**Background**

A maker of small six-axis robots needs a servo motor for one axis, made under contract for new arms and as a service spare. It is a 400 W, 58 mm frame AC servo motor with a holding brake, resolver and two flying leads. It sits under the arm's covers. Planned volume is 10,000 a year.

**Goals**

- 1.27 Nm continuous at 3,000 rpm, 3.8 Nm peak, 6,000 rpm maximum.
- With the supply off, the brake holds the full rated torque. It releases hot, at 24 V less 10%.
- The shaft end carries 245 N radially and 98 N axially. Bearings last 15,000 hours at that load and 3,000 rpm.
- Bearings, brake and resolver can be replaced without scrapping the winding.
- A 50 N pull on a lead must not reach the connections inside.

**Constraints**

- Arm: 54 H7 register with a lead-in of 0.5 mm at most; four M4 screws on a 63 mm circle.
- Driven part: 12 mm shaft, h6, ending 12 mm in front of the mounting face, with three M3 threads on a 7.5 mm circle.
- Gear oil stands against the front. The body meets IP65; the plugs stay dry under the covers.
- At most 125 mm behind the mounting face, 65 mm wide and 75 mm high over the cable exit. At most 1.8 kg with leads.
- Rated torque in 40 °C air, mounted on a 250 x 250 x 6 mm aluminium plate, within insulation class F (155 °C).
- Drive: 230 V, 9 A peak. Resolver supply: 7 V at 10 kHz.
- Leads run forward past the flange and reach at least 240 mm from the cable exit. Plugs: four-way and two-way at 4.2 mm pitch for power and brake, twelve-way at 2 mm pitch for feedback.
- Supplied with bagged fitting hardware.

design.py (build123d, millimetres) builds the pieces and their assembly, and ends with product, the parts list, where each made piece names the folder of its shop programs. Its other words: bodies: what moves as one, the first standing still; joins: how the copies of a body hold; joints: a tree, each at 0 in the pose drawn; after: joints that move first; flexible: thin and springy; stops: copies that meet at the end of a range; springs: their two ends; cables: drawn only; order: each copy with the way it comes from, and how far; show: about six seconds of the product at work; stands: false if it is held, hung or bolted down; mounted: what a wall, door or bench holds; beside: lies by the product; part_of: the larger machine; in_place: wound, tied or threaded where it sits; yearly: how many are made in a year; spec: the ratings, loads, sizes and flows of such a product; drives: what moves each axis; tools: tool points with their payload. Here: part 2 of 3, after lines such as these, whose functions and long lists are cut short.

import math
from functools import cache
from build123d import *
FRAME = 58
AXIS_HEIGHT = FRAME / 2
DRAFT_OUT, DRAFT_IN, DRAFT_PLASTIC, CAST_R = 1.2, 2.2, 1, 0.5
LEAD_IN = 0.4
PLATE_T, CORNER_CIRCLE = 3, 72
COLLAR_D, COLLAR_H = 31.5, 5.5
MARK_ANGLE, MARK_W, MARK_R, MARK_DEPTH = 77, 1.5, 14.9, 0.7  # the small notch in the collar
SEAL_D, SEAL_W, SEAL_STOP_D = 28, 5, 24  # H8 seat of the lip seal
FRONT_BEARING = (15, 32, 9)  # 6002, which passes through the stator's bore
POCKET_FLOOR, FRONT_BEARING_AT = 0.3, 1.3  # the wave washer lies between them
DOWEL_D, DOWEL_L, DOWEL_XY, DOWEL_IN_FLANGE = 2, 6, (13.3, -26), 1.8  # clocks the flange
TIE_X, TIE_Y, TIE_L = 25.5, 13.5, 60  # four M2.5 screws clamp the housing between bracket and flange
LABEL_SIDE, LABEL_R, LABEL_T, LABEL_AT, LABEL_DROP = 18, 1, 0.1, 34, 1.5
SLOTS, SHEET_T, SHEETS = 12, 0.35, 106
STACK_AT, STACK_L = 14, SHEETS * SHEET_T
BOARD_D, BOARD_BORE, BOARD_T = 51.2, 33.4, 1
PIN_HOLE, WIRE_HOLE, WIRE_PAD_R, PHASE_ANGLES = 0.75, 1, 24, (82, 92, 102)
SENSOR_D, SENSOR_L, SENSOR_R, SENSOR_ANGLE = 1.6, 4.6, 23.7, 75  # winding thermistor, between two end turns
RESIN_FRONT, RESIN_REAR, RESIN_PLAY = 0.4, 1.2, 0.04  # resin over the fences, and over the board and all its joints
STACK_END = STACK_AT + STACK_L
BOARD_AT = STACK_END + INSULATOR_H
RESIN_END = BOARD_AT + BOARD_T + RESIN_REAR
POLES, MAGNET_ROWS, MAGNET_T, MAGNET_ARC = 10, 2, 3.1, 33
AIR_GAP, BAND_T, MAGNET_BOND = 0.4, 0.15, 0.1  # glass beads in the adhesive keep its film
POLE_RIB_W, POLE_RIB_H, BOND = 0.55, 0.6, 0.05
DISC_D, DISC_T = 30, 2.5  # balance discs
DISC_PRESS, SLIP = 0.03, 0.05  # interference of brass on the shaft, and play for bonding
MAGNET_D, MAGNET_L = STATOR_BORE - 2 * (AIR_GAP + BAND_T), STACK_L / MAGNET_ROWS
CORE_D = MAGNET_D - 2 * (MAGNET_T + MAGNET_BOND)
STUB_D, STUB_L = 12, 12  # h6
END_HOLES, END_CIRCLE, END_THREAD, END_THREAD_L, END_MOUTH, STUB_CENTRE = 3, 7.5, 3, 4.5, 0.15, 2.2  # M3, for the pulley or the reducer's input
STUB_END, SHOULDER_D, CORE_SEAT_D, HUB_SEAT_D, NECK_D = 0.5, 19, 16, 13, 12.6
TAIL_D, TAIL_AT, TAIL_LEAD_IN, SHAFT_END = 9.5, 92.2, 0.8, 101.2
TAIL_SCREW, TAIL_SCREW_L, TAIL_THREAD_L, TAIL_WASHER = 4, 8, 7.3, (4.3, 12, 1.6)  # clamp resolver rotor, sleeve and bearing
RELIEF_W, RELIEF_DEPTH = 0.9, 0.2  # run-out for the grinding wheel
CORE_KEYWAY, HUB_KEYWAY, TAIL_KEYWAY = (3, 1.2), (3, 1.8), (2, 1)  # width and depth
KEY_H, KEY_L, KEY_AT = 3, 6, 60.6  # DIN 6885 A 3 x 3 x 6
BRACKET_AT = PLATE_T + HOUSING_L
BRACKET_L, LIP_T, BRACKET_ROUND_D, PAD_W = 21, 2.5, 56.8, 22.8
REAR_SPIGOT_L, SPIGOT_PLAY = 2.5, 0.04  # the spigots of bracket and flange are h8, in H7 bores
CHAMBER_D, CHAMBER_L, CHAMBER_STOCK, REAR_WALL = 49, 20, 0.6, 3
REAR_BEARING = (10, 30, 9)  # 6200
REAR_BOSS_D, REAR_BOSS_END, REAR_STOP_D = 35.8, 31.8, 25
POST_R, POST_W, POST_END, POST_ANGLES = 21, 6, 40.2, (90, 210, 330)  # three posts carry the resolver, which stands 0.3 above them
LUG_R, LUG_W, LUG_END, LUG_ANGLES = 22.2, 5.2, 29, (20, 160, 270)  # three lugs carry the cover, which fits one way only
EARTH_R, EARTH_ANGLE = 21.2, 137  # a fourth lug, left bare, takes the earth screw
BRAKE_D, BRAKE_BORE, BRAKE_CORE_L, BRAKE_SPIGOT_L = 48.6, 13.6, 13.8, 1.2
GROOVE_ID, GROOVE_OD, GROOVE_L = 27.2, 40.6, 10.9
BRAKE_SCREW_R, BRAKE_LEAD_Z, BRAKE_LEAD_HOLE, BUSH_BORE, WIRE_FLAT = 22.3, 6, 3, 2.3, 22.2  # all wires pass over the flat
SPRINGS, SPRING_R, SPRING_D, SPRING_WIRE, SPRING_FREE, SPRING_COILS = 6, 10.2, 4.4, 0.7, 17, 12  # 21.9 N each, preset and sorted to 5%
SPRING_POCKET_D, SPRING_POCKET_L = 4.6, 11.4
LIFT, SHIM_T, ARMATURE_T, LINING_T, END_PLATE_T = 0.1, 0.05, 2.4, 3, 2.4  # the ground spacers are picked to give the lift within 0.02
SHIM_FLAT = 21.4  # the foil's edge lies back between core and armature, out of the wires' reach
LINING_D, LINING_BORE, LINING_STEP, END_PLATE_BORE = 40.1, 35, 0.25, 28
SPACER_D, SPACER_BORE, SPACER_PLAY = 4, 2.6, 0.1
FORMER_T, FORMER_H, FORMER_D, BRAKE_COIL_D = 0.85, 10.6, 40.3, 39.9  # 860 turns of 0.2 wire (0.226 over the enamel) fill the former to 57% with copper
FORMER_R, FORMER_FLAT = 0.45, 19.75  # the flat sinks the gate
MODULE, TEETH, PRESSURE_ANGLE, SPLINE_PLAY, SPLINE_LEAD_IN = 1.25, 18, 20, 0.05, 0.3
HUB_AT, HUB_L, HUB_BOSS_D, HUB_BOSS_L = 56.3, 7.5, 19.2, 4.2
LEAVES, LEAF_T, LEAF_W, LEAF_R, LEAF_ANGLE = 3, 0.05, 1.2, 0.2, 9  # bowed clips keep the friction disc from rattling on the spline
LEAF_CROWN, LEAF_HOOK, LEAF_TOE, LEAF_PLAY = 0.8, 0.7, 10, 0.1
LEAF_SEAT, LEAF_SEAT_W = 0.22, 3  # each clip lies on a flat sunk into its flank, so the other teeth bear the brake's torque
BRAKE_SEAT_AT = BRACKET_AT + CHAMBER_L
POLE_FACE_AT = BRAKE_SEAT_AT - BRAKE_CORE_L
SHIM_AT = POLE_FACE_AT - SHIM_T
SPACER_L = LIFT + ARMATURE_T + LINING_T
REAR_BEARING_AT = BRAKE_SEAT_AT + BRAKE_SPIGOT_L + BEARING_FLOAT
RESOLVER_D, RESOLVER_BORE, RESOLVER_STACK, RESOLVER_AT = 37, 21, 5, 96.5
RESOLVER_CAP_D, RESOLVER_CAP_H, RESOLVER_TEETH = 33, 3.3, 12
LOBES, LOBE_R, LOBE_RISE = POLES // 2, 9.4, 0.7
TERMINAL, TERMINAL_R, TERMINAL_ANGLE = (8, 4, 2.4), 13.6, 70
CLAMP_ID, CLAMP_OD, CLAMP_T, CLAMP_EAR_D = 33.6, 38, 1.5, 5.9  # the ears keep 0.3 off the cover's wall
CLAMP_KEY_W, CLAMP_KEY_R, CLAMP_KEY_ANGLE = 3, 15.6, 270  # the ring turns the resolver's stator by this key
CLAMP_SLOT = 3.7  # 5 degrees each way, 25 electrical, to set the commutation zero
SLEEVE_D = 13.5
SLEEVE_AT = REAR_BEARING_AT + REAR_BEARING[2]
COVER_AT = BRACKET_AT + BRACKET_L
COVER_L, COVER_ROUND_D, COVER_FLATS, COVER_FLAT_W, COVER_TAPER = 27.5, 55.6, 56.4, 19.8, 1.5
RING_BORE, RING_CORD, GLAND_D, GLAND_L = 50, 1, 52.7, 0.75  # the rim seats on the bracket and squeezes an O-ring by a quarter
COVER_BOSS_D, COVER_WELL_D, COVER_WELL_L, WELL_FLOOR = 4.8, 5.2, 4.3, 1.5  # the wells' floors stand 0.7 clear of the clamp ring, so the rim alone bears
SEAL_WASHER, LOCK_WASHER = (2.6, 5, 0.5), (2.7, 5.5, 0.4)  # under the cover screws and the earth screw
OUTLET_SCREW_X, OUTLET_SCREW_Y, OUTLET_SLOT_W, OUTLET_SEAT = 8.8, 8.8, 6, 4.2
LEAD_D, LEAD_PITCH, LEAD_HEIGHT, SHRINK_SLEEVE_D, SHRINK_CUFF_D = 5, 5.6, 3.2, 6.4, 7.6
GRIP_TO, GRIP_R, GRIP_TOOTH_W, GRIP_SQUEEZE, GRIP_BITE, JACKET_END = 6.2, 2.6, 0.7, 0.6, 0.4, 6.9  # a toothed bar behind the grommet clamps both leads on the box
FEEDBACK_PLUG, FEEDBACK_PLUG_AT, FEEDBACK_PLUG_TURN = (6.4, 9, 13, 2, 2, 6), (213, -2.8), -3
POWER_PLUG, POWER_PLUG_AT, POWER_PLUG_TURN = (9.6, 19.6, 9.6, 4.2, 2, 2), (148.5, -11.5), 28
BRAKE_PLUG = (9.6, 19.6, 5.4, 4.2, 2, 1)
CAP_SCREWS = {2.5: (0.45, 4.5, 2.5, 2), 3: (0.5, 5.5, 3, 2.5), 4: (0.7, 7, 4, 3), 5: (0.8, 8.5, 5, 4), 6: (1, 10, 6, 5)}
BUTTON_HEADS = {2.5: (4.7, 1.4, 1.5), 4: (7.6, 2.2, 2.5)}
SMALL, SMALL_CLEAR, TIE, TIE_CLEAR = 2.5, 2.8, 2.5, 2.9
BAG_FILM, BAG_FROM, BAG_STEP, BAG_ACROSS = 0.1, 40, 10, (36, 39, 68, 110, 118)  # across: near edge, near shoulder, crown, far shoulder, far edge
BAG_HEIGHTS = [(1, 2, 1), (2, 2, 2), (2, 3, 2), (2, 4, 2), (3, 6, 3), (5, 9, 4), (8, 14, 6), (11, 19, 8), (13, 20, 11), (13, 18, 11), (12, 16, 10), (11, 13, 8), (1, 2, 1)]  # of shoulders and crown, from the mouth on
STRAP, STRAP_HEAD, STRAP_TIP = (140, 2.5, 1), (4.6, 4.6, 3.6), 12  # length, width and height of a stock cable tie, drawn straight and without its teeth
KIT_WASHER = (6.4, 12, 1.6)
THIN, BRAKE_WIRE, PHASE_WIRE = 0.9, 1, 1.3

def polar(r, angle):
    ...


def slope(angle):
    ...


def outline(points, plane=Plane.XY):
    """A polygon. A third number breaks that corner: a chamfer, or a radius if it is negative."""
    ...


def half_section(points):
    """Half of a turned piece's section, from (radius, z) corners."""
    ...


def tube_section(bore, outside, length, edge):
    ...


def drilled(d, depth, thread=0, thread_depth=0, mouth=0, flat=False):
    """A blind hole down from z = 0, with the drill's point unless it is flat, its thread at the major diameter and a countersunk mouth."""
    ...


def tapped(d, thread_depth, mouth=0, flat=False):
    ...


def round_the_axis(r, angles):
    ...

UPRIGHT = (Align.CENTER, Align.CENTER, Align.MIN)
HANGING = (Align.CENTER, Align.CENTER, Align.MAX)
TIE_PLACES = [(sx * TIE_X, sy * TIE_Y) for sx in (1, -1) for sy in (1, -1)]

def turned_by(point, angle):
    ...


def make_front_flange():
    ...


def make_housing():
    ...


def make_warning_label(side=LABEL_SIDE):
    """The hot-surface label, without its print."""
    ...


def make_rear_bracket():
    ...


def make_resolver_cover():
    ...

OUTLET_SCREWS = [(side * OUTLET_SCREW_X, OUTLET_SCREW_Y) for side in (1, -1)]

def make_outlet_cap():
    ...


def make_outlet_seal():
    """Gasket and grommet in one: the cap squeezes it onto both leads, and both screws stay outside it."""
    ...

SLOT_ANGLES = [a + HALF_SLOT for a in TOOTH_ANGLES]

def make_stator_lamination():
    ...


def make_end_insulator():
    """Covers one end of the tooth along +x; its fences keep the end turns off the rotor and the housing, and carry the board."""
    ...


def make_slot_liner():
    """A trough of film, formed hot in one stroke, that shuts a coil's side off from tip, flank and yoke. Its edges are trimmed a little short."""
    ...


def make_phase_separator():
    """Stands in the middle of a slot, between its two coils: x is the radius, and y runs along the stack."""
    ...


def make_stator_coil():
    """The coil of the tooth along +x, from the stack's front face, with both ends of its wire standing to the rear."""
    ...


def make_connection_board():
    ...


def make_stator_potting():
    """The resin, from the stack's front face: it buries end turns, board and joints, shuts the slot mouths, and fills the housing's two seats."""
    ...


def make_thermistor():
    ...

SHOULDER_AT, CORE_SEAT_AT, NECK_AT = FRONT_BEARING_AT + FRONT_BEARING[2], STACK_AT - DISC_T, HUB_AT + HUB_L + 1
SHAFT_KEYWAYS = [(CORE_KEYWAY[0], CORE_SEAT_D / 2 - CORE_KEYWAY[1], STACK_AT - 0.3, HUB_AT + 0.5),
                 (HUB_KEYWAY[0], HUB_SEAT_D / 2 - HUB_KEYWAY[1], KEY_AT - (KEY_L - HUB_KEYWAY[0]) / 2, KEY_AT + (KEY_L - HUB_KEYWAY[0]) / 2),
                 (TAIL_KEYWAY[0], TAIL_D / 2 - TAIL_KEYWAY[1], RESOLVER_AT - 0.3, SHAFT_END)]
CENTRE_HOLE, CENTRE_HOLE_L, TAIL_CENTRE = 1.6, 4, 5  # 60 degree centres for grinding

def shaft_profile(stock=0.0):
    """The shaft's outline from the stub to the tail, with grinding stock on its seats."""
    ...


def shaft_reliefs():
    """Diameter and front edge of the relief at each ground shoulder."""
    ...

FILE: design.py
def make_shaft():
    with BuildPart() as shaft:
        revolve(half_section(shaft_profile()), Axis.Z)
        for d, start in shaft_reliefs():
            revolve(half_section([(d / 2, start), (d, start), (d, start + RELIEF_W), (d / 2, start + RELIEF_W)]), Axis.Z, mode=Mode.SUBTRACT)
        for width, floor, start, end in SHAFT_KEYWAYS:
            with BuildSketch(Plane((0, floor, (start + end) / 2), x_dir=(0, 0, 1), z_dir=(0, 1, 0))):
                SlotCenterToCenter(end - start, width)
            extrude(amount=CORE_SEAT_D / 2, mode=Mode.SUBTRACT)
        with Locations(*[Location((*polar(END_CIRCLE / 2, MARK_ANGLE + k * 360 / END_HOLES), -STUB_L), (180, 0, 0)) for k in range(END_HOLES)]):
            add(tapped(END_THREAD, END_THREAD_L, END_MOUTH), mode=Mode.SUBTRACT)
        with Locations(Location((0, 0, -STUB_L), (180, 0, 0))):
            add(drilled(CENTRE_HOLE, CENTRE_HOLE_L), mode=Mode.SUBTRACT)
            Cone(0, STUB_CENTRE / 2, STUB_CENTRE / 2 / slope(30), align=HANGING, mode=Mode.SUBTRACT)
        with Locations((0, 0, SHAFT_END)):
            add(tapped(TAIL_SCREW, TAIL_THREAD_L), mode=Mode.SUBTRACT)
            Cone(0, TAIL_CENTRE / 2, TAIL_CENTRE / 2 / slope(30), align=HANGING, mode=Mode.SUBTRACT)
    return shaft.part


def keyed_bore(d, keyway):
    """A bore with a tab that lies in the shaft's keyway on +y."""
    with BuildSketch() as bore:
        Circle((d + SLIP) / 2)
        with Locations((0, d / 2 - keyway[1] + 0.2)):
            Rectangle(keyway[0] - SLIP, d, align=(Align.CENTER, Align.MIN), mode=Mode.SUBTRACT)
    return bore.sketch


def make_rotor_lamination():
    with BuildPart() as lamination:
        with BuildSketch():
            Circle(CORE_D / 2)
            with PolarLocations(CORE_D / 2, POLES, 180 / POLES):
                Rectangle(2 * POLE_RIB_H, POLE_RIB_W)
            add(keyed_bore(CORE_SEAT_D, CORE_KEYWAY), mode=Mode.SUBTRACT)
        extrude(amount=SHEET_T)
    return lamination.part


def make_magnet():
    with BuildPart() as magnet:
        inner, outer = MAGNET_D / 2 - MAGNET_T, MAGNET_D / 2
        revolve(half_section([(inner, 0), (outer, 0), (outer, MAGNET_L), (inner, MAGNET_L)]).rotate(Axis.Z, -MAGNET_ARC / 2), Axis.Z, MAGNET_ARC)
        chamfer(magnet.edges().filter_by(Axis.Z).sort_by_distance((0, 0, MAGNET_L / 2))[2:], LEAD_IN)
    return magnet.part


def make_rotor_band():
    return make_washer(MAGNET_D, MAGNET_D + 2 * BAND_T, STACK_L)


BALANCE_DISC = tube_section(CORE_SEAT_D - DISC_PRESS, DISC_D, DISC_T, 0.3)
SLEEVE = tube_section(TAIL_D + 0.6, SLEEVE_D, RESOLVER_AT - SLEEVE_AT, 0.3)
SPACER = tube_section(SPACER_BORE, SPACER_D, SPACER_L, 0.1)


def turned_ring(section):
    with BuildPart() as ring:
        revolve(half_section(section), Axis.Z)
    return ring.part


def make_balance_disc():
    return turned_ring(BALANCE_DISC)


def make_resolver_sleeve():
    return turned_ring(SLEEVE)


# ---------------------------------------------------------------- Brake

HUB_TIP_D = MODULE * (TEETH + 2)
HUB_BORE = HUB_SEAT_D + SLIP
HUB_KEYWAY_TOP = HUB_SEAT_D / 2 + 1.4  # DIN 6885
# The pitch point of each flank that carries a clip: x along the shaft, y up the tooth and z out of the flank
ON_FLANK = Rot(0, 0, -PRESSURE_ANGLE) * Location(Plane((0, 0, (HUB_BOSS_L + HUB_L) / 2), x_dir=(0, 0, 1), z_dir=(0, 1, 0)))
LEAF_FLANKS = [place * ON_FLANK for place in round_the_axis(MODULE * TEETH / 2, [90 / TEETH + k * 360 / LEAVES for k in range(LEAVES)])]


def spline_outline(root, tip, play=0.0):
    """Involute teeth between two radii, the first on +x."""
    pitch = MODULE * TEETH / 2
    base = pitch * math.cos(math.radians(PRESSURE_ANGLE))
    involute = lambda r: math.degrees(math.tan(a := math.acos(base / max(r, base))) - a)
    half = lambda r: 90 / TEETH + math.degrees(play / pitch) + involute(pitch) - involute(r)
    with BuildSketch() as teeth:
        with BuildLine():
            for k in range(TEETH):
                at = lambda r, side, k=k: polar(r, k * 360 / TEETH + side * half(r))
                for side in (-1, 1):
                    Line(at(root, side), at(base, side))
                    ThreePointArc(at(base, side), at(pitch, side), at(tip, side))
                RadiusArc(at(tip, 1), at(tip, -1), tip)
                RadiusArc(at(root, -1, k + 1), at(root, 1), root)
        make_face()
    return teeth.sketch


def hub_section():
    return [(HUB_BORE / 2, 0, 0.3), (HUB_BOSS_D / 2, 0, 0.3), (HUB_BOSS_D / 2, HUB_BOSS_L), (HUB_TIP_D / 2, HUB_BOSS_L, 0.3), (HUB_TIP_D / 2, HUB_L, 0.6), (HUB_BORE / 2, HUB_L, 0.3)]


def make_brake_hub():
    with BuildPart() as hub:
        revolve(half_section(hub_section()), Axis.Z)
        extrude(spline_outline(MODULE * (TEETH / 2 - 1.25), HUB_TIP_D / 2 + 0.1), HUB_L, mode=Mode.INTERSECT)
        Box(HUB_KEYWAY_TOP, HUB_KEYWAY[0], HUB_L, align=(Align.MIN, Align.CENTER, Align.MIN), mode=Mode.SUBTRACT)
        with Locations(*LEAF_FLANKS):
            Box(HUB_L, LEAF_SEAT_W, 2 * LEAF_SEAT, mode=Mode.SUBTRACT)
    return hub.part


def leaf_corners():
    """Half of the spring's underside, from its seat on the tooth: the crown's end, the foot and the hook's tip."""
    foot, stand = (HUB_L - HUB_BOSS_L + LEAF_PLAY) / 2, LEAF_R / 3
    return [(LEAF_CROWN / 2, stand + (foot - LEAF_CROWN / 2) * slope(LEAF_ANGLE)), (foot, stand), (foot - (stand + LEAF_HOOK) * slope(LEAF_TOE), -LEAF_HOOK)]


def make_spline_spring():
    """Its hooks toe in and grip both ends of a hub tooth; its crown is drawn a tenth into the friction disc that it presses."""
    corners = leaf_corners()
    with BuildPart() as leaf:
        with BuildSketch(Plane.XZ):
            with BuildLine():
                FilletPolyline(*[(-x, z) for x, z in reversed(corners)], *corners, radius=LEAF_R)
                offset(amount=LEAF_T, side=Side.LEFT)
            make_face()
        extrude(amount=LEAF_W / 2, both=True)
    return leaf.part


def make_hub_key():
    with BuildPart() as key:
        with BuildSketch():
            SlotOverall(KEY_L, HUB_KEYWAY[0])
        extrude(amount=KEY_H)
    return key.part


def make_friction_disc(stock=0.0):
    """Only its outer ring rubs; that is moulded with stock on both faces. Its teeth are chamfered toward the hub, and mesh in any of their places."""
    ring, rim, front, rear = LINING_BORE / 2, LINING_D / 2, LINING_STEP, LINING_T - LINING_STEP
    with BuildPart() as disc:
        revolve(half_section([(0, front), (ring, front), (ring, -stock), (rim, -stock), (rim, LINING_T + stock), (ring, LINING_T + stock), (ring, rear), (0, rear)]), Axis.Z)
        teeth, mouth = (spline_outline(MODULE * (TEETH / 2 - 1) + more, HUB_TIP_D / 2 + 0.25 + more, SPLINE_PLAY + more) for more in (0, SPLINE_LEAD_IN))
        loft([Pos(0, 0, front) * mouth, Pos(0, 0, front + SPLINE_LEAD_IN) * teeth, Pos(0, 0, rear) * teeth], ruled=True, mode=Mode.SUBTRACT)
    return disc.part


def notched_plate(bore, notch, thickness, flat=WIRE_FLAT):
    with BuildPart() as plate:
        with BuildSketch():
            Circle(BRAKE_D / 2)
            Circle(bore / 2, mode=Mode.SUBTRACT)
            with PolarLocations(BRAKE_SCREW_R + notch / 2, 3):
                SlotCenterToCenter(notch, notch, mode=Mode.SUBTRACT)
        extrude(amount=thickness)
        split(bisect_by=Plane.XZ.offset(-flat), keep=Keep.TOP)
    return plate.part


def make_armature():
    return notched_plate(BRAKE_BORE, SPACER_D + SPACER_PLAY, ARMATURE_T)


def make_end_plate():
    return notched_plate(END_PLATE_BORE, SMALL_CLEAR, END_PLATE_T)


def make_pole_shim():
    """Keeps a residual gap, so that the armature drops as soon as the current is off."""
    return notched_plate(END_PLATE_BORE, SMALL_CLEAR, SHIM_T, SHIM_FLAT)


def make_lead_bush():
    return turned_ring(tube_section(BUSH_BORE, BRAKE_LEAD_HOLE, WIRE_FLAT - BRAKE_COIL_D / 2, 0.1))


def make_brake_spacer():
    return turned_ring(SPACER)


def brake_core_section():
    """From the pole face back. The spigot centres the core in the bearing's pocket and stops the outer ring."""
    spigot, end = (REAR_BEARING[1] - SPIGOT_PLAY) / 2, BRAKE_CORE_L + BRAKE_SPIGOT_L
    return [(BRAKE_BORE / 2, 0, 0.2), (BRAKE_D / 2, 0, 0.2), (BRAKE_D / 2, BRAKE_CORE_L, CAST_R), (spigot, BRAKE_CORE_L), (spigot, end, 0.2),
            (REAR_STOP_D / 2, end), (REAR_STOP_D / 2 - 0.8, end - 0.8), (BRAKE_BORE / 2, end - 0.8)]


def make_brake_core():
    with BuildPart() as core:
        revolve(half_section(brake_core_section()), Axis.Z)
        with BuildSketch():
            Circle(GROOVE_OD / 2)
            Circle(GROOVE_ID / 2, mode=Mode.SUBTRACT)
        extrude(amount=GROOVE_L, mode=Mode.SUBTRACT)
        with PolarLocations(SPRING_R, SPRINGS):
            Cylinder(SPRING_POCKET_D / 2, SPRING_POCKET_L, align=UPRIGHT, mode=Mode.SUBTRACT)
        with PolarLocations(BRAKE_SCREW_R, 3):
            Cylinder(SMALL / 2, BRAKE_CORE_L, align=UPRIGHT, mode=Mode.SUBTRACT)
        split(bisect_by=Plane.XZ.offset(-WIRE_FLAT), keep=Keep.TOP)
        add(brake_lead_hole(), mode=Mode.SUBTRACT)
    return core.part


def brake_lead_hole():
    with BuildPart() as hole:
        with BuildSketch(Plane((0, WIRE_FLAT, BRAKE_LEAD_Z), z_dir=(0, -1, 0))):
            Circle(BRAKE_LEAD_HOLE / 2)
        extrude(amount=WIRE_FLAT - BRAKE_COIL_D / 2 + 1)
    return hole.part


FORMER_ID, FORMER_AT, FORMER_TAPER = GROOVE_ID + 2 * BOND, GROOVE_L - FORMER_H, 0.1


def winding_room(outside):
    """Between the former's two cheeks, which thin toward their rims. Former, coil and resin are drawn from the core's pole face."""
    barrel, front, rear = FORMER_ID / 2 + FORMER_T + FORMER_TAPER, FORMER_AT + FORMER_T, GROOVE_L - FORMER_T
    return [(outside / 2, front), (barrel, front + FORMER_TAPER, -FORMER_R), (barrel, rear - FORMER_TAPER, -FORMER_R), (outside / 2, rear)]


@cache
def make_coil_former():
    bore, rim, edge = FORMER_ID / 2, FORMER_D / 2, -FORMER_R - FORMER_T
    with BuildPart() as former:
        revolve(half_section([(bore + FORMER_TAPER, FORMER_AT, edge), (rim, FORMER_AT), *winding_room(FORMER_D), (rim, GROOVE_L), (bore, GROOVE_L, edge)]), Axis.Z)
        split(bisect_by=Plane.XZ.offset(-FORMER_FLAT), keep=Keep.TOP)
    return former.part


def make_brake_coil():
    return turned_ring(winding_room(BRAKE_COIL_D))


def make_brake_potting():
    """Fills the groove round the coil and over the former, to just under the pole face."""
    inner, outer, (front, *_, rear) = (GROOVE_ID + RESIN_PLAY) / 2, (GROOVE_OD - RESIN_PLAY) / 2, winding_room(BRAKE_COIL_D)
    with BuildPart() as potting:
        revolve(half_section([(inner, BOND), (outer, BOND), (outer, rear[1]), rear, front, (FORMER_D / 2, front[1]), (FORMER_D / 2, FORMER_AT), (inner, FORMER_AT)]), Axis.Z)
        add(brake_lead_hole(), mode=Mode.SUBTRACT)
    return potting.part


SPRING_FITTED = SPRING_POCKET_L + SHIM_T + LIFT


def make_brake_spring():
    with BuildPart() as spring:
        Cylinder(SPRING_D / 2, SPRING_FITTED, align=UPRIGHT)
        Cylinder(SPRING_D / 2 - SPRING_WIRE, SPRING_FITTED, align=UPRIGHT, mode=Mode.SUBTRACT)
    return spring.part


# ---------------------------------------------------------------- Resolver

def make_resolver_stator():
    ring = RESOLVER_CAP_D / 2 - 1.2
    with BuildPart() as stator:
        Cylinder(RESOLVER_D / 2, RESOLVER_STACK, align=UPRIGHT)
        with Locations((0, 0, RESOLVER_STACK / 2)):
            Cylinder(RESOLVER_CAP_D / 2, RESOLVER_STACK + 2 * RESOLVER_CAP_H)
            Cylinder(ring, RESOLVER_STACK + 2 * RESOLVER_CAP_H, mode=Mode.SUBTRACT)
            with PolarLocations((RESOLVER_BORE / 2 + ring) / 2, RESOLVER_TEETH):
                Box(ring - RESOLVER_BORE / 2 + 1, 3, RESOLVER_STACK)
            with PolarLocations(TERMINAL_R, RESOLVER_TEETH):
                Box(3.6, 5, RESOLVER_STACK + 2 * RESOLVER_CAP_H - 1.5)
            Cylinder(RESOLVER_BORE / 2, 3 * RESOLVER_STACK, mode=Mode.SUBTRACT)
        with PolarLocations(CLAMP_KEY_R - 0.1, 1, CLAMP_KEY_ANGLE), Locations((0, 0, RESOLVER_STACK)):
            Box(2, CLAMP_KEY_W + 0.1, RESOLVER_CAP_H, align=(Align.MIN, Align.CENTER, Align.MIN), mode=Mode.SUBTRACT)
        with PolarLocations(TERMINAL_R, 1, TERMINAL_ANGLE), Locations((0, 0, RESOLVER_STACK + RESOLVER_CAP_H - 1)):
            Box(TERMINAL[1], TERMINAL[0], TERMINAL[2] + 1, align=UPRIGHT)
    return stator.part


def make_resolver_rotor():
    with BuildPart() as rotor:
        with BuildSketch():
            with BuildLine():
                Spline(*[polar(LOBE_R + LOBE_RISE * math.cos(math.radians(LOBES * a)), a) for a in range(0, 360, 9)], periodic=True)
            make_face()
            add(keyed_bore(TAIL_D, TAIL_KEYWAY), mode=Mode.SUBTRACT)
        extrude(amount=RESOLVER_STACK)
    return rotor.part


def make_clamp_ring():
    with BuildPart() as ring:
        with BuildSketch() as sketch:
            Circle(CLAMP_OD / 2)
            with Locations(*round_the_axis(POST_R, POST_ANGLES)):
                SlotCenterToCenter(CLAMP_SLOT, CLAMP_EAR_D, rotation=90)
            fillet([v for v in sketch.vertices() if abs(math.hypot(v.X, v.Y) - CLAMP_OD / 2) < 0.01 and abs(v.Y) > 0.01], 2)
            Circle(CLAMP_ID / 2, mode=Mode.SUBTRACT)
            with PolarLocations(CLAMP_KEY_R, 1, CLAMP_KEY_ANGLE):
                Rectangle(CLAMP_ID / 2 - CLAMP_KEY_R + 0.5, CLAMP_KEY_W, align=(Align.MIN, Align.CENTER))
            with Locations(*round_the_axis(POST_R, POST_ANGLES)):
                SlotCenterToCenter(CLAMP_SLOT, SMALL_CLEAR, rotation=90, mode=Mode.SUBTRACT)
        extrude(amount=CLAMP_T)
    return ring.part


# ---------------------------------------------------------------- Standard parts

def ball_row(bore, outside, width, play=0.0):
    """The balls, drawn as one ring"""
    return Solid.make_torus((bore + outside) / 4, 0.135 * (outside - bore) + play, Plane.XY.offset(width / 2))


def make_bearing_inner(bore, outside, width):
    with BuildPart() as ring:
        revolve(half_section(tube_section(bore, bore + 0.32 * (outside - bore), width, 0.3)), Axis.Z)
        add(ball_row(bore, outside, width, SLIP), mode=Mode.SUBTRACT)
    return ring.part

def make_bearing_outer(bore, outside, width):
    inner, shield = bore / 2 + 0.16 * (outside - bore) + 0.05, outside / 2 - 0.14 * (outside - bore)
    with BuildPart() as ring:
        revolve(half_section([(inner, 0.4), (shield, 0.4), (shield, 0), (outside / 2, 0, 0.5), (outside / 2, width, 0.5), (shield, width), (shield, width - 0.4), (inner, width - 0.4)]), Axis.Z)
        add(ball_row(bore, outside, width))
    return ring.part


def make_shaft_seal():
    """Open toward the gear oil, with the garter spring round its lip."""
    r, outer = STUB_D / 2, SEAL_D / 2
    return turned_ring([(outer, 0.1, 0.2), (outer, SEAL_W, 0.4), (r + 0.1, SEAL_W), (r + 0.1, SEAL_W - 0.5), (r + 1, SEAL_W - 1.4), (r - 0.15, 1.2), (r + 0.7, 0.3), (r + 3.4, 0.3, -0.3),
                        (r + 3.4, 1.8, -0.5), (r + 2.2, 2.4), (r + 2.6, SEAL_W - 1.5), (outer - 1.4, SEAL_W - 1.5, -0.6), (outer - 1.1, 0.1)])


WAVE_ID, WAVE_OD, WAVE_T, WAVES, WAVE_SQUEEZE = 26.5, 31.5, 0.4, 3, 0.3


def make_wave_washer():
    """Free it is 2.1 high; it is drawn a little into both of its seats."""
    rise = (FRONT_BEARING_AT - POCKET_FLOOR + WAVE_SQUEEZE - WAVE_T) / 2
    with BuildPart() as washer:
        edges = [Edge.make_spline([Vector(*polar(d / 2, a), rise * (1 - math.cos(math.radians(WAVES * a))) - WAVE_SQUEEZE / 2) for a in range(0, 360, 10)], periodic=True) for d in (WAVE_ID, WAVE_OD)]
        add(Solid.extrude(Face.make_surface_from_curves(*edges), Vector(0, 0, WAVE_T)))
    return washer.part


def make_screw(d, length, head="cap"):
    pitch, head_d, head_h, key = CAP_SCREWS[d]
    head_d, head_h, key = {"cap": (head_d, head_h, key), "button": BUTTON_HEADS.get(d), "pan": (5, 2.1, 0)}[head]
    crown = {"cap": 0.1, "button": -0.8, "pan": -0.6}[head] * head_h
    with BuildPart() as screw:
        revolve(half_section([(0, -length), (d / 2, -length, 0.6 * pitch), (d / 2, 0), (head_d / 2, 0), (head_d / 2, head_h, crown), (0, head_h)]), Axis.Z)
        with BuildSketch(Plane.XY.offset(head_h)):
            if key:
                RegularPolygon(key / 2, 6, major_radius=False)
            else:
                Rectangle(d + 0.3, 0.7)
                Rectangle(0.7, d + 0.3)
        extrude(amount=-0.55 * head_h, mode=Mode.SUBTRACT)
    return screw.part


def make_washer(bore, outside, thickness):
    with BuildPart() as washer:
        Cylinder(outside / 2, thickness, align=UPRIGHT)
        Cylinder(bore / 2, thickness, align=UPRIGHT, mode=Mode.SUBTRACT)
    return washer.part


def make_o_ring():
    with BuildPart() as ring:
        Torus((RING_BORE + RING_CORD) / 2, RING_CORD / 2)
    return ring.part


def make_kit_bag():
    """It lies over the heap of screws; its mouth is at its flat end."""
    def skin(inset):
        sections = []
        for k, heights in enumerate(BAG_HEIGHTS):
            ridge = [(y + inset * way, z - inset if z else inset) for y, z, way in zip(BAG_ACROSS, (0, *heights, 0), (2, 1, 0, -1, -2))]
            with BuildSketch(Plane.YZ.offset(BAG_FROM + k * BAG_STEP - inset)) as section:
                with BuildLine():
                    add(Edge.make_spline([Vector(p) for p in ridge], parameters=[0, 1, 2.5, 4, 5]))
                    Line(ridge[-1], ridge[0])
                make_face()
            sections.append(section.sketch)
        return sections

    with BuildPart() as bag:
        loft(skin(0))
        loft(skin(BAG_FILM), mode=Mode.SUBTRACT)
    return bag.part


def make_cable_tie():
    (length, width, thickness), head = STRAP, STRAP_HEAD[0] / 2
    tail = [(head, width / 2), (length - STRAP_TIP, width / 2), (length - head, width / 4, -0.5)]
    with BuildPart() as tie:
        Box(*STRAP_HEAD, align=UPRIGHT)
        fillet(tie.edges().filter_by(Axis.Z), 0.6)
        Box(thickness + 0.3, width + 0.2, STRAP_HEAD[2], align=UPRIGHT, mode=Mode.SUBTRACT)
        extrude(outline([(x, -y, *r) for x, y, *r in tail] + tail[::-1]), thickness)
    return tie.part


LUG_T, LUG_REACH, LUG_BARREL = 0.5, 4, 3.5  # ring terminal of the earth wire, its barrel bent upright


def make_earth_lug():
    with BuildPart() as lug:
        with BuildSketch():
            Circle(2.5)
            Rectangle(1.8, LUG_REACH, align=(Align.CENTER, Align.MAX))
            Circle(SMALL_CLEAR / 2, mode=Mode.SUBTRACT)
        extrude(amount=LUG_T)
        with Locations((0, -LUG_REACH, 0)):
            Cylinder(1.1, LUG_BARREL, align=UPRIGHT)
    return lug.part


def plug_ways(plug):
    """The wire entries in the rear face of a plug that points along +x."""
    width, length, height, pitch, columns, rows = plug
    return [(0, (c - (columns - 1) / 2) * pitch, height / 2 + (r - (rows - 1) / 2) * pitch) for r in range(rows) for c in range(columns)]


def make_latched_plug(plug):
    """A 4.2 mm pitch housing: keyed silos in front, crimp cavities behind and a latch on its side."""
    width, length, height, pitch, *_ = plug
    with BuildPart() as housing:
        Box(length / 2, width, height, align=(Align.MIN, Align.CENTER, Align.MIN))
        for k, way in enumerate(plug_ways(plug)):
            with BuildSketch(Plane.YZ) as silo:
                with Locations(way[1:]):
                    Rectangle(pitch - 0.6, pitch - 0.6)
                if k in (0, 3):
                    chamfer(silo.vertices().group_by(Axis.Y)[0], 0.9)
            extrude(amount=length)
            with Locations(way, (length, *way[1:])):
                Box(8, pitch - 1.6, pitch - 1.6, mode=Mode.SUBTRACT)
        side = -width / 2
        latch = [(1, side - 2.6), (15, side - 1.6), (15.5, side - 0.2), (13.5, side + 0.3), (13.5, side - 0.7), (8, side - 1), (8, side + 0.5), (6.5, side + 0.5), (6.5, side - 1.1), (1, side - 1.5)]
        extrude(outline(latch, Plane.XY.offset(height / 2)), 1.7, both=True)
    return housing.part


def make_feedback_plug():
    """A 2 mm pitch, two-row housing with a keyed shroud, two guide ribs on one side and a lock on the other."""
    width, length, height, pitch, *_ = FEEDBACK_PLUG
    with BuildPart() as housing:
        with Locations((0, 0, height / 2)):
            Box(length, width - 0.8, height - 0.6, align=(Align.MIN, Align.CENTER, Align.CENTER))
            Box(0.8, width, height, align=(Align.MIN, Align.CENTER, Align.CENTER))
        with Locations((0, -width / 2, 0), (0, -width / 2, height - 1.4)):
            Box(0.6 * length, 1, 1.4, align=Align.MIN)
        with Locations((length, 0, height / 2)):
            Box(length, width - 2.2, height - 1.8, mode=Mode.SUBTRACT)
        with Locations((0, width / 2, height / 2)):
            Box(length / 2, 1, height, align=(Align.MIN, Align.MIN, Align.CENTER))
        with Locations(*plug_ways(FEEDBACK_PLUG)):
            Box(5, pitch - 0.5, pitch - 0.5, mode=Mode.SUBTRACT)
    return housing.part


# ---------------------------------------------------------------- Places

MOTOR = Location(Plane((0, 0, AXIS_HEIGHT), x_dir=(-1, 0, 0), z_dir=(0, 1, 0)))
OUTLET = Pos(0, BRACKET_AT, FRAME)
FORWARD, KEY_UP = Rot(180, 0, 0), Rot(0, 0, 90)
EARTH_LUG = MOTOR * Rot(0, 0, EARTH_ANGLE) * Pos(EARTH_R, 0, BRACKET_AT + LUG_END)
FEEDBACK_PLACE = Pos(*FEEDBACK_PLUG_AT) * Rot(0, 0, FEEDBACK_PLUG_TURN)
POWER_PLACE = Pos(*POWER_PLUG_AT) * Rot(0, 0, POWER_PLUG_TURN)
BRAKE_PLACE = POWER_PLACE * Pos(0, 0, POWER_PLUG[2])


def station(z, x=0.0, y=0.0):
    return MOTOR * Pos(x, y, z)


def ring_at(angles, r, z):
    return [station(z) * place for place in round_the_axis(r, angles)]


def ring_of(count, r, z, first=0.0):
    return ring_at([first + k * 360 / count for k in range(count)], r, z)


LEAF_PLACES = [station(HUB_AT) * KEY_UP * flank * Pos(0, 0, -LEAF_SEAT) for flank in LEAF_FLANKS]


def heaped(x, y, z, heading, dip):
    """A loose piece whose +x points along the heading, and down by the dip."""
    return Pos(x, y, z) * Rot(0, 0, heading) * Rot(0, dip, 0)


# The kit's screws lie heaped in their bag, the black ones first: colour, size, length, and x, y, z, heading and dip of each
KIT_SCREWS = [("Black", 4, 25, [(111, 42.5, 3.6, 3, 3)]), ("Black", 3, 20, [(116.5, 86, 2.85, -47, 3)]), ("Black", 5, 30, [(122, 67, 4.35, -43, 3)]),
              ("Black", 5, 20, [(131.5, 106.5, 4.35, -34, 5)]), ("Black", 6, 25, [(139.5, 76.5, 5.1, 129, 4)]), ("Black", 4, 16, [(148, 68, 3.6, -72, 5)]),
              ("Bright", 4, 10, [(121.5, 50.5, 3.6, -12, 9), (122.5, 45, 8.35, 74, 6)]), ("Bright", 6, 16, [(118, 69, 12.2, -45, 9)]), ("Bright", 5, 25, [(124.5, 101, 6, -31, 8)])]
KIT_WASHERS = [(143.5, 61, 2.9, 200, 28), (145, 45, 3.95, 300, 40), (145.5, 44.5, 5.5, 300, 40)]
PILOT_RING_AT = (82, 71, BAG_FILM + RING_CORD / 2)
SPARE_LABEL_SIDE, SPARE_LABEL_AT = 34, (86, 73, BAG_FILM, -22, 0)
CABLE_TIES = [(147.5, 31.5, 0, 213, 0), (156, 31, 0, 214, 0), (150, 21.5, 0, 216, 0)]


# ---------------------------------------------------------------- Wiring

def world(x, y, z):
    """A point of the motor's own frame on the floor plan."""
    return (MOTOR * Pos(x, y, z)).position


def on(place, point):
    return (place * Pos(*point)).position


def cable(d, finish, stops):
    return {"d": d, "finish": finish, "through": [["frame", [round(v, 3) for v in p], [round(v, 4) for v in t]] for p, t in stops]}


def hanging(points, first, last):
    """Stops along a free run that starts and ends in the given directions."""
    path = Edge.make_spline([Vector(p) for p in points], [Vector(first).normalized(), Vector(last).normalized()])
    count = max(round(path.length / 12), 5)
    return [(path.position_at(k / count), path.tangent_at(k / count)) for k in range(count + 1)]


def laid(d, finish, points):
    """A wire inside the motor, along straights and bends of more than three diameters."""
    corners, radius = [world(*p) for p in points], BEND * d
    ways = [(b - a).normalized() for a, b in zip(corners, corners[1:])]
    stops = [(corners[0], ways[0])]
    for corner, before, after in zip(corners[1:], ways, ways[1:]):
        half = math.radians(before.get_angle(after)) / 2
        middle = corner + (after - before).normalized() * radius * (1 / math.cos(half) - 1)
        stops += [(corner - before * radius * math.tan(half), before), (middle, (before + after).normalized()), (corner + after * radius * math.tan(half), after)]
    stops.append((corners[-1], ways[-1]))
    return cable(d, finish, [stop for stop, last in zip(stops, [None, *stops]) if not last or (stop[0] - last[0]).length > 0.25])


# Both leads, from the grommet to their shrink sleeves, and the sleeves
FEEDBACK_RUN = [(-5.5, 31, 62.5), (-8, 3, 65), (-6.5, -12, 65.5), (1.5, -22, 62), (17, -28, 56), (33, -30.5, 51), (55, -30, 44), (80, -27.5, 37), (103, -23.5, 31), (122, -20, 27)]
FEEDBACK_SLEEVE = [FEEDBACK_RUN[-1], (149, -13, 22), (164, -9.5, 18.5), (180, -8, 13)]
POWER_RUN = [(1.5, 31, 61.2), (-0.5, 8, 61), (-2.5, -11, 59.5), (-2.5, -26, 56), (1.5, -41, 50), (10, -51, 43), (23, -56, 36), (37, -56, 30), (51.5, -53.5, 25)]
POWER_SLEEVE = [POWER_RUN[-1], (71.5, -48, 19), (90, -41, 14), (103, -35.5, 11), (117, -32, 9)]
POWER_CUFF = POWER_SLEEVE[2:]
BEND = 3.15
FEEDBACK_COLOURS = ["red", "white", "yellow", "black", "green", "grey", "orange", "brown"]
PHASE_COLOURS = ["blue", "black", "brown"]


def outer_lead(side, run, sleeve, plugs):
    """One lead with its sleeve, and the single wires that fan out from there to their ways in the plugs."""
    start = [on(OUTLET, (side * LEAD_PITCH / 2, y, LEAD_HEIGHT)) for y in (JACKET_END, -2)]
    ahead, joint, mouth = Vector(0, -1, 0), Vector(sleeve[1]) - Vector(run[-2]), (Vector(sleeve[-1]) - Vector(sleeve[-2])).normalized()
    cables = [cable(LEAD_D, "black plastic", [(start[0], ahead), *hanging([start[1], *run], ahead, joint)]), cable(SHRINK_SLEEVE_D, "black rubber", hanging(sleeve, joint, mouth))]
    across = Plane(sleeve[-1], x_dir=Vector(0, 0, 1).cross(mouth), z_dir=mouth)
    for place, way, d, colour, offset in plugs:
        entry, into = on(place, way), on(place, (1, 0, 0)) - place.position
        cables.append(cable(d, colour + " plastic", [*hanging([across.from_local_coords(offset), entry - into], mouth, into), (entry + into * 2.5, into)]))
    return cables


def wiring():
    ways = plug_ways(FEEDBACK_PLUG)
    feedback = [(FEEDBACK_PLACE, ways[k], THIN, colour, (1.1 * (k % 2) - 0.55, row - 1.5))
                for k, row, colour in zip((2, 3, 6, 5, 10, 8, 11, 1), (0, 1, 1, 2, 3, 2, 3, 0), FEEDBACK_COLOURS)]
    power = [(POWER_PLACE, plug_ways(POWER_PLUG)[k], PHASE_WIRE, colour, (1.4 * (k % 2) - 0.7, 1.4 * (k // 2) - 1.2)) for k, colour in zip((3, 2, 0, 1), [*PHASE_COLOURS, "green"])]
    power += [(BRAKE_PLACE, way, BRAKE_WIRE, "black", (1.1 * k - 0.55, 1.4)) for k, way in enumerate(plug_ways(BRAKE_PLUG))]
    cables = outer_lead(-1, FEEDBACK_RUN, FEEDBACK_SLEEVE, feedback) + outer_lead(1, POWER_RUN, POWER_SLEEVE, power)
    cables.append(cable(SHRINK_CUFF_D, "black rubber", hanging(POWER_CUFF, Vector(POWER_CUFF[1]) - Vector(POWER_SLEEVE[1]), Vector(POWER_CUFF[2]) - Vector(POWER_CUFF[1]))))

    # Inside, the same cores drop through the window into the channel over the brake
    lead_y, lead_end, low = AXIS_HEIGHT + LEAD_HEIGHT, BRACKET_AT + JACKET_END, WIRE_FLAT + 0.7
    right, left = -LEAD_PITCH / 2, LEAD_PITCH / 2
    for angle, colour, x, y, low_x, low_y in zip(PHASE_ANGLES, PHASE_COLOURS, (right + 1.2, right, right - 1), (-0.6, -1.1, -0.2), (1.2, -1.4, -3.8), (0.5, 0, 0.5)):
        pad, turn = polar(WIRE_PAD_R, angle), lead_end + BEND * PHASE_WIRE - 0.3
        cables.append(laid(PHASE_WIRE, colour + " plastic", [(x, lead_y + y, lead_end - 0.4), (x, lead_y + y, turn), (low_x, low + low_y, turn), (low_x, low + low_y, lead_end - 2.5),
                                                              (*pad, RESIN_END + 1.5), (*pad, BOARD_AT + BOARD_T - 0.3)]))
    # The earth wire ends in a loop behind the bracket, so that a pull reaches it last
    barrel, turn, loop = turned_by((EARTH_R, -LUG_REACH), EARTH_ANGLE), lead_end + 5.6, RESOLVER_AT + RESOLVER_STACK - 1.5
    cables.append(laid(PHASE_WIRE, "green plastic", [(right - 0.7, lead_y + 1, lead_end - 0.4), (right - 0.7, lead_y + 1, turn), (-3.7, low + 0.4, turn), (-5, low + 0.3, BRAKE_SEAT_AT + REAR_WALL), (-5.2, low, loop),
                                                     (*barrel, loop), (*barrel, BRACKET_AT + LUG_END + LUG_BARREL - 1)]))
    for shift in (-0.55, 0.55):
        x, y, hole_z = right + 0.6 + shift / 2, lead_y + 0.7 + shift, POLE_FACE_AT + BRAKE_LEAD_Z + shift
        cables.append(laid(BRAKE_WIRE, "black plastic", [(x, y, lead_end - 0.4), (x, y, hole_z), (0, WIRE_FLAT + 2, hole_z), (0, BRAKE_COIL_D / 2, hole_z)]))
    terminal_z = RESOLVER_AT + RESOLVER_STACK + RESOLVER_CAP_H + TERMINAL[2] / 2
    for k, colour in enumerate(FEEDBACK_COLOURS[:6]):
        dx, dy = 0.95 * (k % 3 - 1), 0.95 * (k // 3)
        x, y, turn = 4.7 + dx, low - 0.2 + dy, lead_end + 4.2 + dy
        end = turned_by((TERMINAL_R + TERMINAL[1] / 2, -1.2 * dx), TERMINAL_ANGLE)
        cables.append(laid(THIN, colour + " plastic", [(left + dx, lead_y + dy, lead_end - 0.4), (left + dx, lead_y + dy, turn), (left + dx, y, turn), (x, y, BRAKE_SEAT_AT - 2), (x, y, BRAKE_SEAT_AT + REAR_WALL),
                                                        (x + 2.8, y - 1.7, terminal_z - 0.5 + dy), (*end, terminal_z - 0.5 + dy)]))
    for shift, colour in zip((-0.46, 0.46), FEEDBACK_COLOURS[6:]):
        (x, y), turn = polar(SENSOR_R, SENSOR_ANGLE), lead_end + 2.7
        cables.append(laid(THIN, colour + " plastic", [(left + shift, lead_y - 1, lead_end - 0.4), (left + shift, lead_y - 1, turn), (3.4 + shift, 24.6, turn), (5 + shift, 24, BRACKET_AT + 1),
                                                        (x + shift, y, RESIN_END + 1), (x + shift, y, RESIN_END - 0.3)]))
    return cables


if __name__ == "__main__":
    stator_sheet, rotor_sheet, insulator, liner, coil = make_stator_lamination(), make_rotor_lamination(), make_end_insulator(), make_slot_liner(), make_stator_coil()
    magnet, disc, spring, spacer, washer = make_magnet(), make_balance_disc(), make_brake_spring(), make_brake_spacer(), make_washer(*KIT_WASHER)
    tie_screw, plate_screw, brake_screw, cover_screw = make_screw(TIE, TIE_L), make_screw(SMALL, 12, "button"), make_screw(SMALL, 8), make_screw(SMALL, 20)
    leaf, clamp_screw, outlet_screw = make_spline_spring(), make_screw(SMALL, 6), make_screw(SMALL, 8, "pan")
    separator, o_ring, cable_tie = make_phase_separator(), make_o_ring(), make_cable_tie()
    kit = {}
    for _, d, length, places in KIT_SCREWS:
        screw = make_screw(d, length)
        kit[d, length] = [heaped(*place) * Rot(0, -90, 0) * screw for place in places]
    sheets = [station(STACK_AT + k * SHEET_T) for k in range(SHEETS)]
    seal_washer, wells = make_washer(*SEAL_WASHER), ring_at(LUG_ANGLES, LUG_R, COVER_AT + COVER_L - COVER_WELL_L)
    end_plate_at = SHIM_AT - SPACER_L - END_PLATE_T
    assembly = Compound(children=[
        station(PLATE_T) * make_housing(),  # Housing-1
        station(0) * make_front_flange(),  # Front flange-1
        station(PLATE_T - DOWEL_IN_FLANGE, *DOWEL_XY) * turned_ring([(0, 0), (DOWEL_D / 2, 0, 0.2), (DOWEL_D / 2, DOWEL_L, 0.2), (0, DOWEL_L)]),  # Dowel-1
        station(-COLLAR_H) * make_shaft_seal(),  # Shaft seal-1
        station(POCKET_FLOOR) * make_wave_washer(),  # Wave washer-1
        station(FRONT_BEARING_AT) * make_bearing_outer(*FRONT_BEARING),  # Front bearing outer-1
        station(FRONT_BEARING_AT) * make_bearing_inner(*FRONT_BEARING),  # Front bearing inner-1
        *[place * stator_sheet for place in sheets],  # Stator lamination
        *[place * side * insulator for z, side in ((STACK_AT, FORWARD), (STACK_END, Location())) for place in ring_of(SLOTS, 0, z)],  # End insulator
        *[place * side * liner for side in (Location(), FORWARD) for place in ring_of(SLOTS, 0, STACK_AT + STACK_L / 2)],  # Slot liner
        *[place * coil for place in ring_of(SLOTS, 0, STACK_AT)],  # Stator coil
        *[place * Rot(90, 0, 0) * separator for place in ring_at(SLOT_ANGLES, 0, STACK_AT + STACK_L / 2)],  # Phase separator
        station(STACK_AT) * make_stator_potting(),  # Stator potting-1
        station(RESIN_END, *polar(SENSOR_R, SENSOR_ANGLE)) * make_thermistor(),  # Thermistor-1
        station(BOARD_AT) * make_connection_board(),  # Connection board-1
        station(0) * make_shaft(),  # Shaft-1
        *[place * rotor_sheet for place in sheets],  # Rotor lamination
        *[place * magnet for row in range(MAGNET_ROWS) for place in ring_of(POLES, 0, STACK_AT + row * MAGNET_L)],  # Magnet
        station(STACK_AT) * make_rotor_band(),  # Rotor band-1
        station(CORE_SEAT_AT) * disc,  # Balance disc-1
        station(STACK_END) * disc,  # Balance disc-2
        station(KEY_AT, 0, SHAFT_KEYWAYS[1][1]) * Location(Plane((0, 0, 0), x_dir=(0, 0, 1), z_dir=(0, 1, 0))) * make_hub_key(),  # Hub key-1
        station(HUB_AT) * KEY_UP * make_brake_hub(),  # Brake hub-1
        *[place * leaf for place in LEAF_PLACES],  # Spline spring
        station(BRACKET_AT) * make_rear_bracket(),  # Rear bracket-1
        *[station(BRACKET_AT + LIP_T, x, y) * tie_screw for x, y in TIE_PLACES],  # Tie screw
        station(REAR_BEARING_AT) * make_bearing_outer(*REAR_BEARING),  # Rear bearing outer-1
        station(REAR_BEARING_AT) * make_bearing_inner(*REAR_BEARING),  # Rear bearing inner-1
        station(POLE_FACE_AT) * make_brake_core(),  # Brake core-1
        station(POLE_FACE_AT) * make_coil_former(),  # Coil former-1
        station(POLE_FACE_AT) * make_brake_coil(),  # Brake coil-1
        station(POLE_FACE_AT) * make_brake_potting(),  # Brake potting-1
        station(POLE_FACE_AT + BRAKE_LEAD_Z, 0, WIRE_FLAT) * Rot(90, 0, 0) * make_lead_bush(),  # Lead bush-1
        station(SHIM_AT) * make_pole_shim(),  # Pole shim-1
        *[place * spring for place in ring_of(SPRINGS, SPRING_R, SHIM_AT - LIFT)],  # Brake spring
        *[place * spacer for place in ring_of(3, BRAKE_SCREW_R, SHIM_AT - SPACER_L)],  # Brake spacer
        station(SHIM_AT - LIFT - ARMATURE_T) * make_armature(),  # Armature-1
        station(SHIM_AT - SPACER_L) * KEY_UP * make_friction_disc(),  # Friction disc-1
        station(end_plate_at) * make_end_plate(),  # End plate-1
        *[place * FORWARD * plate_screw for place in ring_of(3, BRAKE_SCREW_R, end_plate_at)],  # End plate screw
        *[place * brake_screw for place in ring_of(3, BRAKE_SCREW_R, BRAKE_SEAT_AT + REAR_WALL)],  # Brake screw
        station(SLEEVE_AT) * make_resolver_sleeve(),  # Resolver sleeve-1
        station(RESOLVER_AT) * make_resolver_rotor(),  # Resolver rotor-1
        station(RESOLVER_AT) * make_resolver_stator(),  # Resolver stator-1
        station(RESOLVER_AT + RESOLVER_STACK) * make_washer(*TAIL_WASHER),  # Tail washer-1
        station(RESOLVER_AT + RESOLVER_STACK + TAIL_WASHER[2]) * make_screw(TAIL_SCREW, TAIL_SCREW_L, "button"),  # Tail screw-1
        station(RESOLVER_AT + RESOLVER_STACK) * make_clamp_ring(),  # Clamp ring-1
        *[place * clamp_screw for place in ring_at(POST_ANGLES, POST_R, RESOLVER_AT + RESOLVER_STACK + CLAMP_T)],  # Clamp screw
        station(COVER_AT + GLAND_L / 2) * o_ring,  # Cover O-ring-1
        station(COVER_AT) * make_resolver_cover(),  # Resolver cover-1
        *[place * seal_washer for place in wells],  # Sealing washer
        *[place * Pos(0, 0, SEAL_WASHER[2]) * cover_screw for place in wells],  # Cover screw
        EARTH_LUG * make_earth_lug(),  # Earth lug-1
        EARTH_LUG * Pos(0, 0, LUG_T) * make_washer(*LOCK_WASHER),  # Lock washer-1
        EARTH_LUG * Pos(0, 0, LUG_T + LOCK_WASHER[2]) * make_screw(SMALL, 6, "pan"),  # Earth screw-1
        OUTLET * make_outlet_seal(),  # Outlet seal-1
        OUTLET * make_outlet_cap(),  # Outlet cap-1
        *[OUTLET * Pos(x, y, OUTLET_SEAT) * outlet_screw for x, y in OUTLET_SCREWS],  # Outlet screw
        Location(Plane((-FRAME / 2, LABEL_AT, AXIS_HEIGHT - LABEL_DROP), x_dir=(0, -1, 0), z_dir=(-1, 0, 0))) * make_warning_label(),  # Warning label-1
        FEEDBACK_PLACE * make_feedback_plug(),  # Feedback plug-1
        POWER_PLACE * make_latched_plug(POWER_PLUG),  # Power plug-1
        BRAKE_PLACE * make_latched_plug(BRAKE_PLUG),  # Brake plug-1
        make_kit_bag(),  # Kit bag-1
        *kit[4, 25],  # Black kit screw M4x25
        *kit[3, 20],  # Black kit screw M3x20
        *kit[5, 30],  # Black kit screw M5x30
        *kit[5, 20],  # Black kit screw M5x20
        *kit[6, 25],  # Black kit screw M6x25
        *kit[4, 16],  # Black kit screw M4x16
        *kit[4, 10],  # Bright kit screw M4x10
        *kit[6, 16],  # Bright kit screw M6x16
        *kit[5, 25],  # Bright kit screw M5x25
        *[heaped(*place) * washer for place in KIT_WASHERS],  # Kit washer
        Pos(*PILOT_RING_AT) * o_ring,  # Kit O-ring-1
        heaped(*SPARE_LABEL_AT) * make_warning_label(SPARE_LABEL_SIDE),  # Kit label-1
        *[heaped(*place) * cable_tie for place in CABLE_TIES],  # Cable tie
    ])


def copies(name, count):
    return [f"{name}-{k + 1}" for k in range(count)]


def made(folder, material, finish, **more):
    return {"folder": folder, "material": material, "finish": finish, **more}


def put(names, way, travel):
    return {"put": [names] if isinstance(names, str) else names, "from": way, "travel": travel}


FRONT, REAR, ABOVE = [0, -1, 0], [0, 1, 0], [0, 0, 1]
STATOR_SHEETS, ROTOR_SHEETS = copies("Stator lamination", SHEETS), copies("Rotor lamination", SHEETS)
COILS, INSULATORS, LINERS, MAGNETS = copies("Stator coil", SLOTS), copies("End insulator", 2 * SLOTS), copies("Slot liner", 2 * SLOTS), copies("Magnet", MAGNET_ROWS * POLES)
LEAF_SPRINGS = copies("Spline spring", LEAVES)
SEPARATORS, TIE_SCREWS = copies("Phase separator", SLOTS), copies("Tie screw", len(TIE_PLACES))
KIT_KINDS = {f"{colour} kit screw M{d}x{length}": ({"bought": f"ISO4762 M{d}x{length}", "finish": "zinc steel" if colour == "Bright" else "blackened steel"}, len(places))
             for colour, d, length, places in KIT_SCREWS}
BAGGED = [*[copy for name, (_, count) in KIT_KINDS.items() for copy in copies(name, count)], *copies("Kit washer", len(KIT_WASHERS)), "Kit O-ring-1", "Kit label-1"]
STRAPS = copies("Cable tie", len(CABLE_TIES))
RESOLVER = "variable-reluctance resolver, size 15, 5X, 7 V 10 kHz"
BLACK = "#141416"

product = {
    "name": "Robot servo motor, 58 mm frame, 400 W, with brake, resolver and leads",
    "yearly": 10000,
    "part_of": "six-axis robot arm",
    "stands": False,
    "mounted": ["Front flange-1"],
    "beside": [*BAGGED, "Kit bag-1", *STRAPS, "Feedback plug-1", "Power plug-1", "Brake plug-1"],
    "pieces": {
        "Housing": made("housing", "aluminium 6063-T6", f"{BLACK} paint"),
        "Front flange": made("front_flange", "aluminium A380", "aluminium"),
        "Rear bracket": made("rear_bracket", "aluminium A380", f"{BLACK} paint"),
        "Resolver cover": made("resolver_cover", "aluminium A380", f"{BLACK} paint"),
        "Outlet cap": made("outlet_cap", "PBT-GF30 V0", f"{BLACK} plastic"),
        "Outlet seal": made("outlet_seal", "rubber FKM", "black rubber"),
        "Warning label": made("warning_label", "PET", "#e0bc28 plastic"),
        "Stator lamination": made("stator_lamination", "electrical steel M270-35A", "steel"),
        "End insulator": made("end_insulator", "PPS-GF40", "#e6dfc8 plastic"),
        "Slot liner": made("slot_liner", "PPSU", "#d9b46a plastic"),
        "Phase separator": made("phase_separator", "PPSU", "#d9b46a plastic"),
        "Connection board": made("connection_board", "FR4", "green"),
        "Shaft": made("shaft", "alloy steel 42CrMo4", "steel"),
        "Rotor lamination": made("rotor_lamination", "electrical steel M270-35A", "steel"),
        "Balance disc": made("balance_disc", "brass C360", "brass"),
        "Brake hub": made("brake_hub", "steel C45", "steel"),
        "Spline spring": made("spline_spring", "stainless spring steel 301", "stainless steel", flexible=True),
        "Pole shim": made("pole_shim", "brass C260", "brass"),
        "Friction disc": made("friction_disc", "bakelite", "#5a4632 plastic"),  # resin-bonded lining for holding brakes, friction 0.3 at least and 0.35 as a rule
        "Armature": made("armature", "steel DC01", "blackened steel"),
        "End plate": made("end_plate", "steel DC01", "blackened steel"),
        "Brake spacer": made("brake_spacer", "stainless steel 303", "stainless steel"),
        "Brake core": made("brake_core", "free-cutting steel 11SMnPb30", "zinc steel"),
        "Coil former": made("coil_former", "PPS-GF40", "#e6dfc8 plastic"),
        "Brake spring": made("brake_spring", "spring steel", "steel"),
        "Resolver sleeve": made("resolver_sleeve", "stainless steel 303", "stainless steel"),
        "Clamp ring": made("clamp_ring", "steel DC01", "zinc steel"),
        # Only wire, tape and resin are bought: coils and band are wound in place and the resin is poured; all are drawn as solids
        "Stator coil": {"bought": "enamelled copper wire 0.53 mm grade 2 class 200, 50 turns, 0.38 ohm, 2.9 A", "material": "copper", "finish": "copper", "grams": 9.6},
        "Stator potting": {"bought": "filled epoxy potting resin, class H", "material": "epoxy", "finish": "#3a2c22 plastic", "grams": 12},
        "Brake coil": {"bought": "enamelled copper wire 0.2 mm class 200, 860 turns, coil 24 V 11 W", "material": "copper", "finish": "copper", "grams": 27},
        "Brake potting": {"bought": "unfilled epoxy casting resin, class H", "material": "epoxy", "finish": "#3a2c22 plastic", "grams": 0.7},
        "Rotor band": {"bought": "epoxy-impregnated glass banding tape 0.15 thick, class H", "material": "epoxy", "finish": "#c9c08a plastic", "grams": 1},
        "Lead bush": {"bought": "silicone insulating sleeve 2.3 x 3, cut to length", "material": "silicone", "finish": "white rubber", "grams": 0.01},
        "Magnet": {"bought": "NdFeB N42UH arc magnet 31.4 x 25.2 x 18.55, 33 deg", "material": "steel", "finish": "nickel", "grams": 3.5},
        "Thermistor": {"bought": "Pt1000 winding temperature sensor, sleeved", "material": "plastic", "finish": "white plastic", "grams": 0.1},
        "Resolver stator": {"bought": RESOLVER, "material": "steel", "finish": "#3c3c40 plastic", "grams": 38},
        "Resolver rotor": {"bought": RESOLVER, "material": "steel", "finish": "steel", "grams": 8},
        # Both bearings have C3 clearance: on k5 journals they keep 0.005 to 0.02 of it
        # They are ordered as motor bearings for 150 C, with non-contact FKM seals and polyurea grease on synthetic oil; NBR seals and lithium grease won't do
        "Front bearing outer": {"bought": "BEARING 6002"},
        "Front bearing inner": {"bought": "BEARING 6002"},
        "Rear bearing outer": {"bought": "BEARING 6200"},
        "Rear bearing inner": {"bought": "BEARING 6200"},

        "Wave washer": {"bought": "wave spring washer 26.5 x 31.5 x 0.4, 2.1 free, 60 N at 1.0", "material": "spring steel", "finish": "blackened steel", "grams": 1, "flexible": True},
        "Shaft seal": {"bought": "radial shaft seal TC 12 x 28 x 5 FKM, double lip", "material": "rubber FKM", "finish": "#4a2622 rubber", "grams": 4},
        "Dowel": {"bought": "ISO2338 2x6"},
        "Hub key": {"bought": "parallel key DIN 6885 A 3 x 3 x 6", "material": "steel C45", "finish": "steel", "grams": 0.4},
        "Cover O-ring": {"bought": "ORING 50x1"},  # FKM
        "Tail screw": {"bought": "ISO7380 M4x8"},
        "Tail washer": {"bought": "thick washer DIN 7349 4.3 x 12 x 1.6", "material": "mild steel S235", "finish": "zinc steel", "grams": 1.2},
        # The tie screws are austenitic and threaded to the head, so that they grow and give with the hot aluminium frame
        "Tie screw": {"bought": "ISO4762 M2.5x60", "material": "stainless steel 304", "finish": "blackened steel"},  # A2-70, tightened to 0.35 N m
        "End plate screw": {"bought": "ISO7380 M2.5x12"},
        "Brake screw": {"bought": "ISO4762 M2.5x8"},
        "Clamp screw": {"bought": "ISO4762 M2.5x6"},
        "Cover screw": {"bought": "ISO4762 M2.5x20", "finish": "blackened steel"},
        "Outlet screw": {"bought": "ISO7045 M2.5x8", "finish": "blackened steel"},
        "Earth screw": {"bought": "ISO7045 M2.5x6"},
        "Lock washer": {"bought": "serrated lock washer DIN 6798 A 2.7", "material": "spring steel", "finish": "zinc steel", "grams": 0.05},
        "Sealing washer": {"bought": "soft copper sealing washer 2.6 x 5 x 0.5", "material": "copper", "finish": "copper", "grams": 0.06},
        "Earth lug": {"bought": "right-angle ring terminal M2.5 for 0.35 mm2 earth wire", "material": "copper", "finish": "tin", "grams": 0.1},
        "Feedback plug": {"bought": "12-way crimp plug, 2 mm pitch, keyed, 2 A", "material": "PBT", "finish": "#2a2a2c plastic", "grams": 1.5},
        "Power plug": {"bought": "4-way crimp plug, 4.2 mm pitch, keyed, 600 V 9 A", "material": "PA6", "finish": "#f0eee6 plastic", "grams": 2},
        "Brake plug": {"bought": "2-way crimp plug, 4.2 mm pitch, keyed, 600 V 9 A", "material": "PA6", "finish": "#f0eee6 plastic", "grams": 1},
        **{name: piece for name, (piece, _) in KIT_KINDS.items()},
        "Kit bag": {"bought": "polythene bag 80 x 120, 0.05 film", "material": "LDPE", "finish": "clear", "grams": 0.9, "flexible": True},
        "Cable tie": {"bought": "cable tie 140 x 2.5, natural nylon", "material": "PA6", "finish": "#f0eee6 plastic", "grams": 0.4},
        "Kit washer": {"bought": "ISO7089 M6"},
        "Kit O-ring": {"bought": "ORING 50x1"},
        "Kit label": {"bought": "hot-surface label ISO 7010 W017, self-adhesive", "material": "PET", "finish": "#e0bc28 plastic", "grams": 0.1},
    },
